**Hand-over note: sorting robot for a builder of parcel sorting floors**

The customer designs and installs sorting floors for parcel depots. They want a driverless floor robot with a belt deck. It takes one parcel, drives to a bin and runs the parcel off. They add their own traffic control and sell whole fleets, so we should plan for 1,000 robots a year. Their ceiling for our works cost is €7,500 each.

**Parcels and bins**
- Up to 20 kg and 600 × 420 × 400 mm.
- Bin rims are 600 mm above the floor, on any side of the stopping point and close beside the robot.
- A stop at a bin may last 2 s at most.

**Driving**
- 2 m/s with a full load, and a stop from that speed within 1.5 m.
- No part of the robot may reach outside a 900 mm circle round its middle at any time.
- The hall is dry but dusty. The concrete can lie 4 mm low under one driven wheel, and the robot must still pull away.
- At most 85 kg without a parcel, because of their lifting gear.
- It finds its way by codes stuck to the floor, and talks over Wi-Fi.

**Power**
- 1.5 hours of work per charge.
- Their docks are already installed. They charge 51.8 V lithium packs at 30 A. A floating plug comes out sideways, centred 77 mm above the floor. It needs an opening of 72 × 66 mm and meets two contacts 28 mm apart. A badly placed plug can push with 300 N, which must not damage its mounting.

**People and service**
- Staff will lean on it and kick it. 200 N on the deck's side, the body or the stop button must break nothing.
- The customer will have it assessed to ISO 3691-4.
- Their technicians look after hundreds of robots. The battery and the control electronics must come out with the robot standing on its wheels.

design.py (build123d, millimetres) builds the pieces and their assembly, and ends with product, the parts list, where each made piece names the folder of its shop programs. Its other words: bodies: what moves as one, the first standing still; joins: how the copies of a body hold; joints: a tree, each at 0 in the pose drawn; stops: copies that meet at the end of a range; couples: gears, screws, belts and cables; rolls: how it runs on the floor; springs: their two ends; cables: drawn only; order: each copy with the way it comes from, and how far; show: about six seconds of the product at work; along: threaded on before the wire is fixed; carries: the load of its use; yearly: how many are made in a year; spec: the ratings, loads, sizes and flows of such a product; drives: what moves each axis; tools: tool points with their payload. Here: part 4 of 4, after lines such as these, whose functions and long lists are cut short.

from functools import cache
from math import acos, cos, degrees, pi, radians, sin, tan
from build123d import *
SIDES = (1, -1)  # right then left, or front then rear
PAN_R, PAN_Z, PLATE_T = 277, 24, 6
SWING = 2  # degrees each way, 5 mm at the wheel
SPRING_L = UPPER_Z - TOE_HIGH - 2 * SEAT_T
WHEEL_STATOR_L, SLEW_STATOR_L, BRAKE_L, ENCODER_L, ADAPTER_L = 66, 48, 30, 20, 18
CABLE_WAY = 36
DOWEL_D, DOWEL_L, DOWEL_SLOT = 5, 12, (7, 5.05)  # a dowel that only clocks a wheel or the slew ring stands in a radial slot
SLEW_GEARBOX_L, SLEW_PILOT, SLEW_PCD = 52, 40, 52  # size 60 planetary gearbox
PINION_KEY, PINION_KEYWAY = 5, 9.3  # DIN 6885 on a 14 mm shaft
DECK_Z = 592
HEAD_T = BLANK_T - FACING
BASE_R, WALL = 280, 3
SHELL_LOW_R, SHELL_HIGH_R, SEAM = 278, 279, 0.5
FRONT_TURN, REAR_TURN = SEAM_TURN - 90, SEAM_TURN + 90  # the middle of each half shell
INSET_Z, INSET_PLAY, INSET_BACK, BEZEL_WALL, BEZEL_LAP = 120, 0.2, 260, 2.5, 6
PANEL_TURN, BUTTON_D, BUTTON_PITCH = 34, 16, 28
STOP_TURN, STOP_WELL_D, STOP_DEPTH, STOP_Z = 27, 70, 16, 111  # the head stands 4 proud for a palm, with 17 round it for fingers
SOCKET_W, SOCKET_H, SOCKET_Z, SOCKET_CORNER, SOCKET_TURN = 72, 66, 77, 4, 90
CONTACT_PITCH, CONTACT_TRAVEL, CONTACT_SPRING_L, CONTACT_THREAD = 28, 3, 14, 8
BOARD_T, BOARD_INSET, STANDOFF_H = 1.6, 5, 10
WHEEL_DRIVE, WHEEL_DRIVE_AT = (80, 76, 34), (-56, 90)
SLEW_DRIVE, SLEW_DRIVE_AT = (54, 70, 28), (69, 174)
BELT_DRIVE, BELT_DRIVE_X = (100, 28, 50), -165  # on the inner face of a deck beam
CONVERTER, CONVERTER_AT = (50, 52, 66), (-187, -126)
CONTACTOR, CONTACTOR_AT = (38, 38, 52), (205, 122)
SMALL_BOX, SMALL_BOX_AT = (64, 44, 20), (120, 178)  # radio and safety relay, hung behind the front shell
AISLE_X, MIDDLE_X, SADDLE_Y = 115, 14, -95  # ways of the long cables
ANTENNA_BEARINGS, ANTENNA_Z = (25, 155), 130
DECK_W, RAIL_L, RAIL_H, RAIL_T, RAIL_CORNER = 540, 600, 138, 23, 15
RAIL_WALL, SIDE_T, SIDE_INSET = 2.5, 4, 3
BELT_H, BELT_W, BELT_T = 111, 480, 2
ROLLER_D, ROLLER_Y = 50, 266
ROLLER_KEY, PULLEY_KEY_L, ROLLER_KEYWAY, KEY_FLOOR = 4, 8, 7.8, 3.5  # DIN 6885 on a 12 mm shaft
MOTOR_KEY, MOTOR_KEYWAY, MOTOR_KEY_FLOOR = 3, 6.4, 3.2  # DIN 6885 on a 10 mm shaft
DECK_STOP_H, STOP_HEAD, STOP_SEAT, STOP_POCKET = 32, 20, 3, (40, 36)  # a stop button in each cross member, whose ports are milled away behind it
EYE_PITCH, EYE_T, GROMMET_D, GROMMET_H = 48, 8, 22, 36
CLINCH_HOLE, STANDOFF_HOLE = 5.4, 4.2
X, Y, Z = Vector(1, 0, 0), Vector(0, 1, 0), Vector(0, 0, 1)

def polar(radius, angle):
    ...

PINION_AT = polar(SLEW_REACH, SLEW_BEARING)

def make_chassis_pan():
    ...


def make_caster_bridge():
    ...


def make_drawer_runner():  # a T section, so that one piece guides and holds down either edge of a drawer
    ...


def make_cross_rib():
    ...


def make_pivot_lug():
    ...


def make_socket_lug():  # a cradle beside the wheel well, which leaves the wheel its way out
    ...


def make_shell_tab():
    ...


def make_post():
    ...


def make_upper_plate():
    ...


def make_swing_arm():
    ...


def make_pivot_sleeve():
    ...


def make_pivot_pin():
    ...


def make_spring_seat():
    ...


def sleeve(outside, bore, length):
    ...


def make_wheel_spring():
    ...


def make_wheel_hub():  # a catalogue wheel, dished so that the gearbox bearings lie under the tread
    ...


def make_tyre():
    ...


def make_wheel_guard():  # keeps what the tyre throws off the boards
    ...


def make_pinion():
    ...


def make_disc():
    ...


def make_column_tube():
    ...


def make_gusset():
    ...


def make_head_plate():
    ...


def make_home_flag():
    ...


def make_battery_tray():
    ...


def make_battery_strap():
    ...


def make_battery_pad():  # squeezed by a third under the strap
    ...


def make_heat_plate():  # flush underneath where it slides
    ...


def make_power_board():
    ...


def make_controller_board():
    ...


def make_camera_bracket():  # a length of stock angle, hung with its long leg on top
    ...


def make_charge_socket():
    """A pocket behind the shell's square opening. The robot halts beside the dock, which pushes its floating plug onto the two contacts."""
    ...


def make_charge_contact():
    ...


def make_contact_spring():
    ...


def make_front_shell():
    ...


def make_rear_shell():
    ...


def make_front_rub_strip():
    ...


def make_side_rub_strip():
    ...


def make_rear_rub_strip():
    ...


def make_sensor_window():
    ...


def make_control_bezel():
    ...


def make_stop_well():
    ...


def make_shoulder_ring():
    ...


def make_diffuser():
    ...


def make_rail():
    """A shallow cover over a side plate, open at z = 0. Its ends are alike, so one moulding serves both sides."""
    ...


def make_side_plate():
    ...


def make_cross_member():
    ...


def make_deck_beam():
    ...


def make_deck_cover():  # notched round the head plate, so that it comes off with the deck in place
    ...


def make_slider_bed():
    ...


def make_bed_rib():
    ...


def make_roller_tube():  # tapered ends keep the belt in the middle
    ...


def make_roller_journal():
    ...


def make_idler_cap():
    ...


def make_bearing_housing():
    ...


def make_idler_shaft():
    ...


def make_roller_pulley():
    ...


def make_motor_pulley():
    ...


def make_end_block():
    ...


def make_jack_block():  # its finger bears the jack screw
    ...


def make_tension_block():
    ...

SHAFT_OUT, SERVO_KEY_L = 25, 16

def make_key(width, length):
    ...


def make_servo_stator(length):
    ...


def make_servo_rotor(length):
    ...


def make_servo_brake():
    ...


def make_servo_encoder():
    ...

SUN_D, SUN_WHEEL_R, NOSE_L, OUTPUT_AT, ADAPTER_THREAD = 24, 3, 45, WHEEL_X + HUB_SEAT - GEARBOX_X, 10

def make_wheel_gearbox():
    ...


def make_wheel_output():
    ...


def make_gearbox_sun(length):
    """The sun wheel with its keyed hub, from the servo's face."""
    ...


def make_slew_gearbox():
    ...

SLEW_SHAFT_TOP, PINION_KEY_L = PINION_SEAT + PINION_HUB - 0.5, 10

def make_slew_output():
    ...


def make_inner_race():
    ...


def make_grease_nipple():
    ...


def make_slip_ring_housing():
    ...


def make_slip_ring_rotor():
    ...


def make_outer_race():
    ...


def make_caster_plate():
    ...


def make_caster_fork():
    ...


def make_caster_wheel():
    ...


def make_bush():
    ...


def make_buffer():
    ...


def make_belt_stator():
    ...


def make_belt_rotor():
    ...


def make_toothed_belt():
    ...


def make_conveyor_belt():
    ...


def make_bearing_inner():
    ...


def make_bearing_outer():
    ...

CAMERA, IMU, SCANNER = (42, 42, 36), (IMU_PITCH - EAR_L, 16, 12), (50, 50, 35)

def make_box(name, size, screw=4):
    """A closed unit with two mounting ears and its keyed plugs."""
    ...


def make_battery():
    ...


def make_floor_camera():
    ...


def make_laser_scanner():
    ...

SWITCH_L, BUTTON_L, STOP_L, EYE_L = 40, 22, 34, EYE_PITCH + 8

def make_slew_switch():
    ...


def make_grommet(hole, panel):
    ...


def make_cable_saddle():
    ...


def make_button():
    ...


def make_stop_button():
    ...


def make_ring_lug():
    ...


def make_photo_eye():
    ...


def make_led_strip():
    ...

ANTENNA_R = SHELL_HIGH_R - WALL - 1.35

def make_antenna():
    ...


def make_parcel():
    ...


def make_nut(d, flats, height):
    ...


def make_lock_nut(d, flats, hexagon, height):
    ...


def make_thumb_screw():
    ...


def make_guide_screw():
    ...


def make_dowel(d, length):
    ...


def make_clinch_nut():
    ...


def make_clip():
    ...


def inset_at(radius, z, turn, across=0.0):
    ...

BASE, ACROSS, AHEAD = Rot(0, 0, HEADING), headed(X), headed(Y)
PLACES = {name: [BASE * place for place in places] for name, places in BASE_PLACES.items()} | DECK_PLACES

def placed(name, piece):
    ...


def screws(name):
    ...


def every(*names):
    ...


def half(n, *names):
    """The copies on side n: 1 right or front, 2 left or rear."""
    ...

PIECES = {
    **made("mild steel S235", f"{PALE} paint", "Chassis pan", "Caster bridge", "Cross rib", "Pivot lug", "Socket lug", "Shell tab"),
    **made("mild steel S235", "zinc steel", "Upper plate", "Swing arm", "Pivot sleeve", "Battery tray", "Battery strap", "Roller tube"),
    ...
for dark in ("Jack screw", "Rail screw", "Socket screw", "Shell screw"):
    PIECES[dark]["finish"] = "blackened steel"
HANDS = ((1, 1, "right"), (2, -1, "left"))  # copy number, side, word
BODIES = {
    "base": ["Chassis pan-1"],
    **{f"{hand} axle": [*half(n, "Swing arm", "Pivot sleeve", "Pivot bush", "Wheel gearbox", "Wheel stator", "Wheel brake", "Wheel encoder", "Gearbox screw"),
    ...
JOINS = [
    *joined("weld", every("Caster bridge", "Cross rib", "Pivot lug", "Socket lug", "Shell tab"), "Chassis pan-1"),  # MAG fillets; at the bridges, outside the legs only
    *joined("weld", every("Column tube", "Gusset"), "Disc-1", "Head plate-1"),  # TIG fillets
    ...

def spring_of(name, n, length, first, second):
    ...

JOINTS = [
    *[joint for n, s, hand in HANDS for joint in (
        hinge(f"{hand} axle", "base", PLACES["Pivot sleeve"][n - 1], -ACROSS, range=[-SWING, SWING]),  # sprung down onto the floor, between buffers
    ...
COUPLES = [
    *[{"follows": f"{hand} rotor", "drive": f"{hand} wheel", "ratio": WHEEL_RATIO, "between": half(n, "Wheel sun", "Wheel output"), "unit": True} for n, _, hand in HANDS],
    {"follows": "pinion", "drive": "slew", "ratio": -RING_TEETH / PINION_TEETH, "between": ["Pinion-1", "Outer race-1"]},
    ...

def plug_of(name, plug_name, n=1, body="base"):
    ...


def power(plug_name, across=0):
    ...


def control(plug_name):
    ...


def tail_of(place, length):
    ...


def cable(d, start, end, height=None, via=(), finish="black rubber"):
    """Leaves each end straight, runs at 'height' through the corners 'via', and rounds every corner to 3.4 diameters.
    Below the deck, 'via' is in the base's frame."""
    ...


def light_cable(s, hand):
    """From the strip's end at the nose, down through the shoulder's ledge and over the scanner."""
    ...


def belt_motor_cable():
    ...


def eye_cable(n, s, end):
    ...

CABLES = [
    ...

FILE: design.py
    cable(5, plug_of("Slew encoder", "data"), plug_of("Slew drive", "encoder"), finish="green rubber",
          via=[(PINION_AT[0], -176, PAN_Z + ENCODER_L / 2), (PINION_AT[0], -176, 166), (AISLE_X - 2, -176, 166), (AISLE_X - 2, -50, 166),
               (81, 100, 158), (81, 192, 158)]),
    cable(4, control("drives"), plug_of("Wheel drive", "bus"), 140, [(-104, 142), (-106, 112)]),
    cable(4, plug_of("Wheel drive", "onward"), plug_of("Slew drive", "bus"), 142),
    cable(4, control("link"), power("link"), 124),
    cable(4, plug_of("Floor camera", "data"), control("camera"), 142, [(-44, 100)]),
    cable(3, plug_of("Inertial unit", "data"), control("inertial"), 122, [(-8, 130)]),
    cable(3.5, plug_of("Laser scanner", "data"), control("scanner"), 136),
    cable(3, tail_of(PLACES["Slew switch"][0], SWITCH_L), control("home"), 119, [(72, 54), (72, 78)]),
    cable(4, tail_of(PLACES["Stop button"][0], STOP_L), plug_of("Safety relay", "button"), finish="yellow rubber",
          via=[(*polar(210, 90 + STOP_TURN), STOP_Z), (-140, 178, 132), (-140, 215, 132), (-140, 215, 162)]),
    cable(4, plug_of("Safety relay", "status"), control("safety"), 130, finish="yellow rubber"),
    cable(3.5, plug_of("Safety relay", "scanner"), plug_of("Laser scanner", "field"), 162, finish="yellow rubber"),
    cable(3.5, plug_of("Safety relay", "wheels"), plug_of("Wheel drive", "stop"), 162, finish="yellow rubber"),
    cable(3.5, plug_of("Safety relay", "slew"), plug_of("Slew drive", "stop"), 162, [(-60, 143)], "yellow rubber"),
    cable(3.5, plug_of("Safety relay", "contactor"), plug_of("Drive contactor", "coil"), 162, [(-90, 138, 168), (150, 138, 168)], "yellow rubber"),
    cable(3, tail_of(PLACES["Power button"][0] * Pos(3, 0), BUTTON_L), control("power"), 146, [(60, 200)]),
    cable(3, tail_of(PLACES["Reset button"][0], BUTTON_L), control("reset"), 150, [(60, 200)]),
    cable(4, plug_of("Radio", "data"), control("radio"), 162),
    *[cable(2, plug_of("Radio", f"antenna{n}"), tail_of(BASE * inset_at(ANTENNA_R, ANTENNA_Z, turn - 90), 0), 162, via) for n, turn, via in
      zip((1, 2), ANTENNA_BEARINGS, ([(156, 208), (215, 150)], [(110, 232), (-100, 238), (-150, 214, 170), (-200, 165)]))],
    *[light_cable(s, hand) for _, s, hand in HANDS],
    belt_motor_cable(),
    *[eye_cable(n, s, end) for n, s, _ in HANDS for end in SIDES],
]


# ---------------------------------------------------------------- order of assembly
def put(copies, way=None, travel=60):
    return {"put": [copies] if isinstance(copies, str) else copies, **({"from": list(way), "travel": travel} if way else {})}


def fit(copies, sense=1, travel=40):
    """Steps that bring copies in along their own axes, one step for each direction."""
    ways = {}
    for copy in copies:
        name, _, number = copy.rpartition("-")
        way = PLACES[name][int(number) - 1].z_axis.direction * sense
        ways.setdefault(tuple(round(v, 6) + 0.0 for v in way), []).append(copy)
    return [put(some, way, travel) for way, some in ways.items()]


def outward(turn):
    return AHEAD.rotate(Axis.Z, turn)


def group(name, steps, way, travel):
    """Built aside, then brought in."""
    return [{"group": name, "steps": steps}, put(f"@{name}", way, travel)]


def wheel_unit(n, s, hand):
    return [
        put(f"Pivot sleeve-{n}"), put(f"Swing arm-{n}", s * ACROSS), *fit(half(n, "Pivot bush")), put(f"Spring seat-{n}", Z), put(f"Seat screw-{n}", Z),
        {"group": f"{hand} gear motor", "steps": [
            put(half(n, "Wheel gearbox", "Wheel output", "Wheel sun")),
            *group(f"{hand} servo", [put(half(n, "Wheel stator", "Wheel rotor", "Wheel brake", "Wheel encoder")), *fit([f"Servo key-{n}"])], -s * ACROSS, 60),
            *fit(every("Servo screw")[4 * n - 4:4 * n], travel=140)]},
        {"put": [f"@{hand} gear motor"], "path": [list(-s * (OUTPUT_AT + 1) * ACROSS), [0, 0, 160]]}, *fit(half(n, "Gearbox screw", "Wheel dowel")),
        put(half(n, "Wheel hub", "Tyre"), s * ACROSS), *fit(half(n, "Wheel screw")),
    ]


def deck_side(n, s, hand):
    """A side plate's screws, blocks and bearing."""
    return [
        *fit(half(n, "Beam screw", "Bed screw")), put(half(n, "End block", "Tension block"), s * X),
        *group(f"{hand} jack", [put(f"Jack block-{n}"), put(f"Jack dowel-{n}", -s * X)], s * X, 60),
        *fit(half(n, "Bearing housing")), *fit(half(n, "Member screw", "Idler screw", "Jack screw")),
        *fit(half(n, "Housing screw", "Photo eye", "Grommet")), *fit(half(n, "Eye screw")),
    ]


DECK_STEPS = [
    put("Side plate-1"), put("Deck beam-1", -X, 40), put("Belt drive-1", -Y), *fit(every("Belt drive screw")),
    put(["Deck beam-2", *every("Cross member")], -X, 40),
    *fit(every("Deck stop button"), travel=70), *fit(every("Deck stop nut")),
    *group("bed", [put("Slider bed-1"), put(every("Bed rib"), -Z), *fit(every("Bed nut"), travel=8)], -X, 40),
    *group("driven roller", [put("Roller tube-1"), *fit(every("Roller journal")), *fit(half(1, "Bearing inner", "Bearing outer"))], -X, 40),
    *group("idle roller", [put("Roller tube-2"),
                           *group("right cap", [put("Idler cap-1"), put(["Bearing inner-3", "Bearing outer-3"], -X), put("Idler shaft-1", -X)], X, 520),
                           *group("left cap", [put("Idler cap-2"), put(["Bearing inner-4", "Bearing outer-4"], X)], -X, 60)], -X, 40),
    put(every("Belt stator", "Belt rotor"), -X, 520), *fit(every("Belt motor screw")), *deck_side(*HANDS[0]),
    put("Conveyor belt-1", -X, 540), put("Side plate-2", -X), *deck_side(*HANDS[1]),
    put(every("Roller key", "Motor key"), Y, 10),
    *group("belt stage", [put("Toothed belt-1"), put("Roller pulley-1", -X), put("Motor pulley-1", X)], X, 40), *fit(every("Pulley screw"), travel=25),
]

ORDER = [
    put("Chassis pan-1"), put(every("Pivot lug", "Socket lug", "Shell tab"), Z), put(every("Cross rib"), Z), put(every("Caster bridge"), Z),
    *[put([f"Caster {part}-{n}" for part in ("plate", "fork", "wheel")], -Z, 80) for n in range(1, 5)], *fit(every("Caster screw"), travel=80),
    put(half(1, "Buffer"), Z),
    *group("camera", [put("Camera bracket-1"), put(every("Floor camera", "Inertial unit"), Z), *fit(every("Camera screw", "Inertial screw"))], Z, 100),
    *fit(every("Angle screw")),
    *[step for n, s, hand in HANDS for step in group(f"{hand} wheel unit", wheel_unit(n, s, hand), Z, 160)],
    put("Pivot pin-1", ACROSS, 380), put(every("Pivot clip", "Drawer runner"), Z), *fit(every("Runner screw")),
    put(every("Converter", "Drive contactor", "Charge contactor"), Z, 140), *fit(every("Ear screw")[:6]),
    *group("electrics", [put("Heat plate-1"), put(every("Standoff", "Drive stud"), -Z),
                         put(every("Wheel drive", "Slew drive", "Power board", "Controller board", "Laser scanner"), Z),
                         *fit(every("Drive nut", "Board screw", "Scanner screw"))], AHEAD, 260),
    *group("battery drawer", [put("Battery tray-1"), put(every("Strap stud"), -Z), put("Battery-1", Z, 100),
                              *group("strap", [put("Battery strap-1"), put("Battery pad-1", -Z, 100)], Z, 100), *fit(every("Strap nut"))], -AHEAD, 260),
    *fit(every("Shelf screw")),
    *group("charge block", [put("Charge socket-1"), *fit(every("Contact spring"), travel=70), *fit(every("Charge contact"), travel=70),
                            put(every("Contact washer"), ACROSS), put(every("Ring lug"), ACROSS), *fit(every("Contact nut"))], -ACROSS, 80),
    *fit(every("Socket screw"), travel=70),
    put(every("Wheel spring"), Z, 100),
    *group("slew stage", [
        put("Upper plate-1"), *fit([*half(2, "Spring seat", "Buffer"), *every("Slew switch", "Radio", "Safety relay", "Cable saddle")]),
        put(every("Wheel guard"), -Z), *fit([*half(2, "Seat screw"), *every("Switch nut", "Guard screw"), *every("Ear screw")[6:]]),
        put(every("Slew gearbox", "Slew output", "Slew sun"), -Z), *fit(every("Slew screw", "Pinion key")),
        *group("slew servo", [put(every("Slew stator", "Slew rotor", "Slew brake", "Slew encoder")), *fit(["Servo key-3"])], -Z, 60),
        *fit(every("Servo screw")[8:], travel=100), put(every("Post"), -Z), *fit(half(2, "Post screw")),
        *group("slew ring", [put(every("Inner race", "Outer race")), put(every("Ring dowel"), -Z)], Z, 60),
        *fit(every("Ring screw", "Pinion", "Grease nipple")),
        put("Pinion washer-1", Z), put("Pinion screw-1", Z)], Z, 160),
    *fit(half(1, "Post screw")),
    *group("shoulder", [put("Shoulder ring-1"), put(every("LED strip"), Z), put(every("Diffuser"), Z), *fit(every("Diffuser screw"))], Z, 80),
    *fit(every("Shoulder screw")),
    *group("column", [put("Disc-1"), put("Home flag-1", -Z), put("Column tube-1", Z), put(every("Gusset"), Z, 400), put("Head plate-1", Z),
                      put("Head grommet-1", Z), put(every("Slip ring housing", "Slip ring rotor"), -Z, 80), *fit(every("Slip ring screw"))], Z, 60),
    *fit(every("Disc screw")),
    *group("conveyor", DECK_STEPS, Z, 60), *fit(every("Head bolt", "Rail")), *fit(every("Rail screw", "Rail guide screw")),
    *[{"put": [f"Deck cover-{n}"], "path": [[0, 0, -8], [s * 300, 0, 0]]} for n, s, _ in HANDS], *fit(every("Cover screw")),
    *group("front cover", [put("Front shell-1"), put("Front rub strip-1", outward(FRONT_TURN)), put("Antenna-1", -outward(FRONT_TURN)),
                           put("Sensor window-1", -AHEAD), put("Control bezel-1", -outward(-PANEL_TURN)), put("Stop well-1", -outward(STOP_TURN)),
                           *fit(every("Power button", "Reset button", "Stop button"), travel=70), *fit(every("Button nut", "Stop nut"))], outward(FRONT_TURN), 300),
    *group("rear cover", [put("Rear shell-1"), put(every("Side rub strip", "Rear rub strip"), outward(REAR_TURN)),
                          put("Antenna-2", -outward(SOCKET_TURN))], outward(REAR_TURN), 300),
    *fit(every("Shell screw")), put("Parcel-1", Z),
]

if __name__ == "__main__":
    assembly = Compound(children=[
        *placed("Chassis pan", make_chassis_pan()),  # Chassis pan
        *placed("Caster bridge", make_caster_bridge()),  # Caster bridge
        *placed("Cross rib", make_cross_rib()),  # Cross rib
        *placed("Pivot lug", make_pivot_lug()),  # Pivot lug
        *placed("Socket lug", make_socket_lug()),  # Socket lug
        *placed("Shell tab", make_shell_tab()),  # Shell tab
        *placed("Drawer runner", make_drawer_runner()),  # Drawer runner
        *placed("Post", make_post()),  # Post
        *placed("Upper plate", make_upper_plate()),  # Upper plate
        *placed("Caster plate", make_caster_plate()),  # Caster plate
        *placed("Caster fork", make_caster_fork()),  # Caster fork
        *placed("Caster wheel", make_caster_wheel()),  # Caster wheel
        *placed("Swing arm", make_swing_arm()),  # Swing arm
        *placed("Pivot sleeve", make_pivot_sleeve()),  # Pivot sleeve
        *placed("Pivot bush", make_bush()),  # Pivot bush
        *placed("Pivot pin", make_pivot_pin()),  # Pivot pin
        *placed("Pivot clip", make_clip()),  # Pivot clip
        *placed("Spring seat", make_spring_seat()),  # Spring seat
        *placed("Wheel spring", make_wheel_spring()),  # Wheel spring
        *placed("Buffer", make_buffer()),  # Buffer
        *placed("Wheel gearbox", make_wheel_gearbox()),  # Wheel gearbox
        *placed("Wheel output", make_wheel_output()),  # Wheel output
        *placed("Wheel sun", make_gearbox_sun(ADAPTER_L + 19.5)),  # Wheel sun
        *placed("Wheel stator", make_servo_stator(WHEEL_STATOR_L)),  # Wheel stator
        *placed("Wheel rotor", make_servo_rotor(WHEEL_STATOR_L)),  # Wheel rotor
        *placed("Servo key", make_key(PINION_KEY, SERVO_KEY_L)),  # Servo key
        *placed("Wheel brake", make_servo_brake()),  # Wheel brake
        *placed("Wheel encoder", make_servo_encoder()),  # Wheel encoder
        *placed("Wheel hub", make_wheel_hub()),  # Wheel hub
        *placed("Tyre", make_tyre()),  # Tyre
        *placed("Wheel dowel", make_dowel(DOWEL_D, DOWEL_L)),  # Wheel dowel
        *placed("Wheel guard", make_wheel_guard()),  # Wheel guard
        *placed("Inner race", make_inner_race()),  # Inner race
        *placed("Outer race", make_outer_race()),  # Outer race
        *placed("Grease nipple", make_grease_nipple()),  # Grease nipple
        *placed("Ring dowel", make_dowel(DOWEL_D, DOWEL_L)),  # Ring dowel
        *placed("Slew gearbox", make_slew_gearbox()),  # Slew gearbox
        *placed("Slew output", make_slew_output()),  # Slew output
        *placed("Slew sun", make_gearbox_sun(SLEW_GEARBOX_L - 24.5)),  # Slew sun
        *placed("Slew stator", make_servo_stator(SLEW_STATOR_L)),  # Slew stator
        *placed("Slew rotor", make_servo_rotor(SLEW_STATOR_L)),  # Slew rotor
        *placed("Slew brake", make_servo_brake()),  # Slew brake
        *placed("Slew encoder", make_servo_encoder()),  # Slew encoder
        *placed("Pinion", make_pinion()),  # Pinion
        *placed("Pinion key", make_key(PINION_KEY, PINION_KEY_L)),  # Pinion key
        *placed("Pinion washer", sleeve(20, 5.3, 1.5)),  # Pinion washer
        *placed("Slew switch", make_slew_switch()),  # Slew switch
        *placed("Switch nut", make_nut(8, 13, 4)),  # Switch nut
        *placed("Slip ring housing", make_slip_ring_housing()),  # Slip ring housing
        *placed("Slip ring rotor", make_slip_ring_rotor()),  # Slip ring rotor
        *placed("Battery tray", make_battery_tray()),  # Battery tray
        *placed("Battery", make_battery()),  # Battery
        *placed("Battery strap", make_battery_strap()),  # Battery strap
        *placed("Battery pad", make_battery_pad()),  # Battery pad
        *placed("Strap stud", make_dowel(5, 12)),  # Strap stud
        *placed("Strap nut", make_lock_nut(5, 8, 4.7, 6.2)),  # Strap nut
        *placed("Heat plate", make_heat_plate()),  # Heat plate
        *placed("Drive stud", make_dowel(4, 12)),  # Drive stud
        *placed("Drive nut", make_lock_nut(4, 7, 3.2, 5)),  # Drive nut
        *placed("Standoff", sleeve(STANDOFF_HOLE, 3, STANDOFF_H)),  # Standoff
        *placed("Power board", make_power_board()),  # Power board
        *placed("Controller board", make_controller_board()),  # Controller board
        *placed("Wheel drive", make_box("Wheel drive", WHEEL_DRIVE)),  # Wheel drive
        *placed("Slew drive", make_box("Slew drive", SLEW_DRIVE)),  # Slew drive
        *placed("Converter", make_box("Converter", CONVERTER)),  # Converter
        *placed("Drive contactor", make_box("Drive contactor", CONTACTOR)),  # Drive contactor
        *placed("Charge contactor", make_box("Charge contactor", CONTACTOR)),  # Charge contactor
        *placed("Cable saddle", make_cable_saddle()),  # Cable saddle
        *placed("Radio", make_box("Radio", SMALL_BOX)),  # Radio
        *placed("Safety relay", make_box("Safety relay", SMALL_BOX)),  # Safety relay
        *placed("Camera bracket", make_camera_bracket()),  # Camera bracket
        *placed("Floor camera", make_floor_camera()),  # Floor camera
        *placed("Inertial unit", make_box("Inertial unit", IMU, 3)),  # Inertial unit
        *placed("Laser scanner", make_laser_scanner()),  # Laser scanner
        *placed("Charge socket", make_charge_socket()),  # Charge socket
        *placed("Charge contact", make_charge_contact()),  # Charge contact
        *placed("Contact spring", make_contact_spring()),  # Contact spring
        *placed("Contact washer", sleeve(10, 5.3, 1)),  # Contact washer
        *placed("Ring lug", make_ring_lug()),  # Ring lug
        *placed("Contact nut", make_nut(5, 8, 4.7)),  # Contact nut
        *placed("Front shell", make_front_shell()),  # Front shell
        *placed("Rear shell", make_rear_shell()),  # Rear shell
        *placed("Front rub strip", make_front_rub_strip()),  # Front rub strip
        *placed("Side rub strip", make_side_rub_strip()),  # Side rub strip
        *placed("Rear rub strip", make_rear_rub_strip()),  # Rear rub strip
        *placed("Sensor window", make_sensor_window()),  # Sensor window
        *placed("Control bezel", make_control_bezel()),  # Control bezel
        *placed("Stop well", make_stop_well()),  # Stop well
        *placed("Power button", make_button()),  # Power button
        *placed("Reset button", make_button()),  # Reset button
        *placed("Button nut", make_nut(BUTTON_D, 19, 3)),  # Button nut
        *placed("Stop button", make_stop_button()),  # Stop button
        *placed("Stop nut", make_nut(22, 27, 5)),  # Stop nut
        *placed("Antenna", make_antenna()),  # Antenna
        *placed("Shoulder ring", make_shoulder_ring()),  # Shoulder ring
        *placed("Diffuser", make_diffuser()),  # Diffuser
        *placed("LED strip", make_led_strip()),  # LED strip
        *placed("Disc", make_disc()),  # Disc
        *placed("Home flag", make_home_flag()),  # Home flag
        *placed("Column tube", make_column_tube()),  # Column tube
        *placed("Gusset", make_gusset()),  # Gusset
        *placed("Head plate", make_head_plate()),  # Head plate
        *placed("Deck cover", make_deck_cover()),  # Deck cover
        *placed("Belt drive", make_box("Belt drive", BELT_DRIVE)),  # Belt drive
        *placed("Deck beam", make_deck_beam()),  # Deck beam
        *placed("Cross member", make_cross_member()),  # Cross member
        *placed("Deck stop button", make_stop_button()),  # Deck stop button
        *placed("Deck stop nut", make_nut(22, 27, 5)),  # Deck stop nut
        *placed("Side plate", make_side_plate()),  # Side plate
        *placed("Grommet", make_grommet(GROMMET_D, SIDE_T)),  # Grommet
        *placed("Head grommet", make_grommet(CABLE_WAY, HEAD_T)),  # Head grommet
        *placed("Slider bed", make_slider_bed()),  # Slider bed
        *placed("Bed rib", make_bed_rib()),  # Bed rib
        *placed("Bed nut", make_clinch_nut()),  # Bed nut
        *placed("Roller tube", make_roller_tube()),  # Roller tube
        *placed("Roller journal", make_roller_journal()),  # Roller journal
        *placed("Bearing housing", make_bearing_housing()),  # Bearing housing
        *placed("Idler shaft", make_idler_shaft()),  # Idler shaft
        *placed("Idler cap", make_idler_cap()),  # Idler cap
        *placed("Bearing inner", make_bearing_inner()),  # Bearing inner
        *placed("Bearing outer", make_bearing_outer()),  # Bearing outer
        *placed("Conveyor belt", make_conveyor_belt()),  # Conveyor belt
        *placed("Belt stator", make_belt_stator()),  # Belt stator
        *placed("Belt rotor", make_belt_rotor()),  # Belt rotor
        *placed("Roller pulley", make_roller_pulley()),  # Roller pulley
        *placed("Roller key", make_key(ROLLER_KEY, PULLEY_KEY_L)),  # Roller key
        *placed("Motor pulley", make_motor_pulley()),  # Motor pulley
        *placed("Motor key", make_key(MOTOR_KEY, PULLEY_KEY_L)),  # Motor key
        *placed("Toothed belt", make_toothed_belt()),  # Toothed belt
        *placed("End block", make_end_block()),  # End block
        *placed("Jack block", make_jack_block()),  # Jack block
        *placed("Jack dowel", make_dowel(DOWEL_D, DOWEL_L)),  # Jack dowel
        *placed("Tension block", make_tension_block()),  # Tension block
        *placed("Photo eye", make_photo_eye()),  # Photo eye
        *placed("Rail", make_rail()),  # Rail
        *placed("Parcel", make_parcel()),  # Parcel
        *screws("Caster screw"),  # Caster screw
        *screws("Post screw"),  # Post screw
        *screws("Seat screw"),  # Seat screw
        *screws("Gearbox screw"),  # Gearbox screw
        *screws("Servo screw"),  # Servo screw
        *screws("Wheel screw"),  # Wheel screw
        *screws("Ring screw"),  # Ring screw
        *screws("Slew screw"),  # Slew screw
        *screws("Pinion screw"),  # Pinion screw
        *screws("Runner screw"),  # Runner screw
        *screws("Guard screw"),  # Guard screw
        *screws("Slip ring screw"),  # Slip ring screw
        *placed("Shelf screw", make_thumb_screw()),  # Shelf screw
        *screws("Board screw"),  # Board screw
        *screws("Ear screw"),  # Ear screw
        *screws("Angle screw"),  # Angle screw
        *screws("Camera screw"),  # Camera screw
        *screws("Inertial screw"),  # Inertial screw
        *screws("Scanner screw"),  # Scanner screw
        *screws("Socket screw"),  # Socket screw
        *screws("Shell screw"),  # Shell screw
        *screws("Shoulder screw"),  # Shoulder screw
        *screws("Diffuser screw"),  # Diffuser screw
        *screws("Disc screw"),  # Disc screw
        *screws("Head bolt"),  # Head bolt
        *screws("Cover screw"),  # Cover screw
        *screws("Belt drive screw"),  # Belt drive screw
        *screws("Beam screw"),  # Beam screw
        *screws("Member screw"),  # Member screw
        *screws("Bed screw"),  # Bed screw
        *screws("Housing screw"),  # Housing screw
        *screws("Idler screw"),  # Idler screw
        *screws("Jack screw"),  # Jack screw
        *screws("Belt motor screw"),  # Belt motor screw
        *screws("Pulley screw"),  # Pulley screw
        *screws("Eye screw"),  # Eye screw
        *screws("Rail screw"),  # Rail screw
        *placed("Rail guide screw", make_guide_screw()),  # Rail guide screw
    ])

FEED = radians(1) * (ROLLER_D / 2 + BELT_T / 2)  # millimetres of belt for a degree of the roller

product = {
    "name": "Parcel sorting robot with a belt deck",
    "yearly": 1000,
    "pieces": PIECES,
    "bodies": BODIES,
    "joins": JOINS,
    "joints": JOINTS,
    "couples": COUPLES,
    "stops": [stop for n, _, hand in HANDS for stop in (
        {"joint": f"{hand} axle", "at": -SWING, "between": [f"Swing arm-{n}", f"Buffer-{n}"]},
        {"joint": f"{hand} axle", "at": SWING, "between": [f"Swing arm-{n}", f"Buffer-{n + 2}"]},
        {"joint": f"{hand} contact", "at": 0, "between": [f"Contact washer-{n}", "Charge socket-1"]},
        {"joint": f"{hand} contact", "at": CONTACT_TRAVEL, "between": [f"Charge contact-{n}", "Charge socket-1"]})],
    "springs": [spring for n, _, hand in HANDS for spring in (
        spring_of("Wheel spring", n, SPRING_L, f"{hand} axle", "base"), spring_of("Contact spring", n, CONTACT_SPRING_L, "base", f"{hand} contact"))],
    "drives": [
        *[{"joint": f"{hand} wheel", "by": half(n, "Wheel stator", "Wheel rotor"), "rated": 12, "peak": 30, "speed": 1800, "brake": True} for n, _, hand in HANDS],
        {"joint": "slew", "by": ["Slew stator-1", "Slew rotor-1"], "rated": 40, "peak": 100, "speed": 180, "brake": True},
        {"joint": "belt", "by": ["Belt stator-1", "Belt rotor-1"], "rated": 2.6, "peak": 4.5, "speed": 2280},
    ],
    "rolls": {"along": list(AHEAD), "wheels": [*[[f"{hand} wheel", f"Tyre-{n}"] for n, _, hand in HANDS], *[[f"caster {n}", f"Caster wheel-{n}"] for n in range(1, 5)]]},
    "tools": [{"on": "Slider bed-1", "at": [0, 0, DECK_Z + BELT_H], "payload_kg": 20}],
    "carries": [{"on": ["Slider bed-1"], "newtons": 200}],
    "cables": CABLES,
    "order": ORDER,
    "show": [
        {"light": True, "seconds": 0.3},
        {"move": {"roll": 500}, "seconds": 1.4},
        {"move": {"slew": 90}, "seconds": 1},
        {"move": {"belt": 480, "parcel": 480 * FEED}, "seconds": 1},
        {"move": {"belt": 0, "parcel": 0}, "seconds": 0.8},
        {"move": {"slew": -90, "roll": 0}, "seconds": 1.6},
        {"move": {"belt": 500, "parcel": 500 * FEED}, "seconds": 0.9},
    ],
    "spec": {
        "size": [2 * BASE_R, RAIL_L + 2 * STOP_HEAD, None], "volts": 51.8, "run_hours": 1.5,
        "grams": 75000,
        "loads": [  # estimates: docking, a hand on the stop button, a foot against the shell, a hand against a rail
            {"on": "Socket lug-1", "newtons": 300, "way": list(ACROSS), "at": list(PLACES["Socket lug"][0].position)},
            {"on": "Stop button-1", "newtons": 200, "way": list(-outward(STOP_TURN))},
            {"on": "Deck stop button-1", "newtons": 200, "way": list(-Y)},
            {"on": "Rear shell-1", "newtons": 200, "way": [*polar(1, 135), 0], "at": [*polar(SHELL_HIGH_R, -45), INSET_Z]},
            {"on": "Rail-1", "newtons": 200, "way": list(-X), "at": [DECK_W / 2, 0, DECK_Z + RAIL_H / 2]},
        ],
    },
}
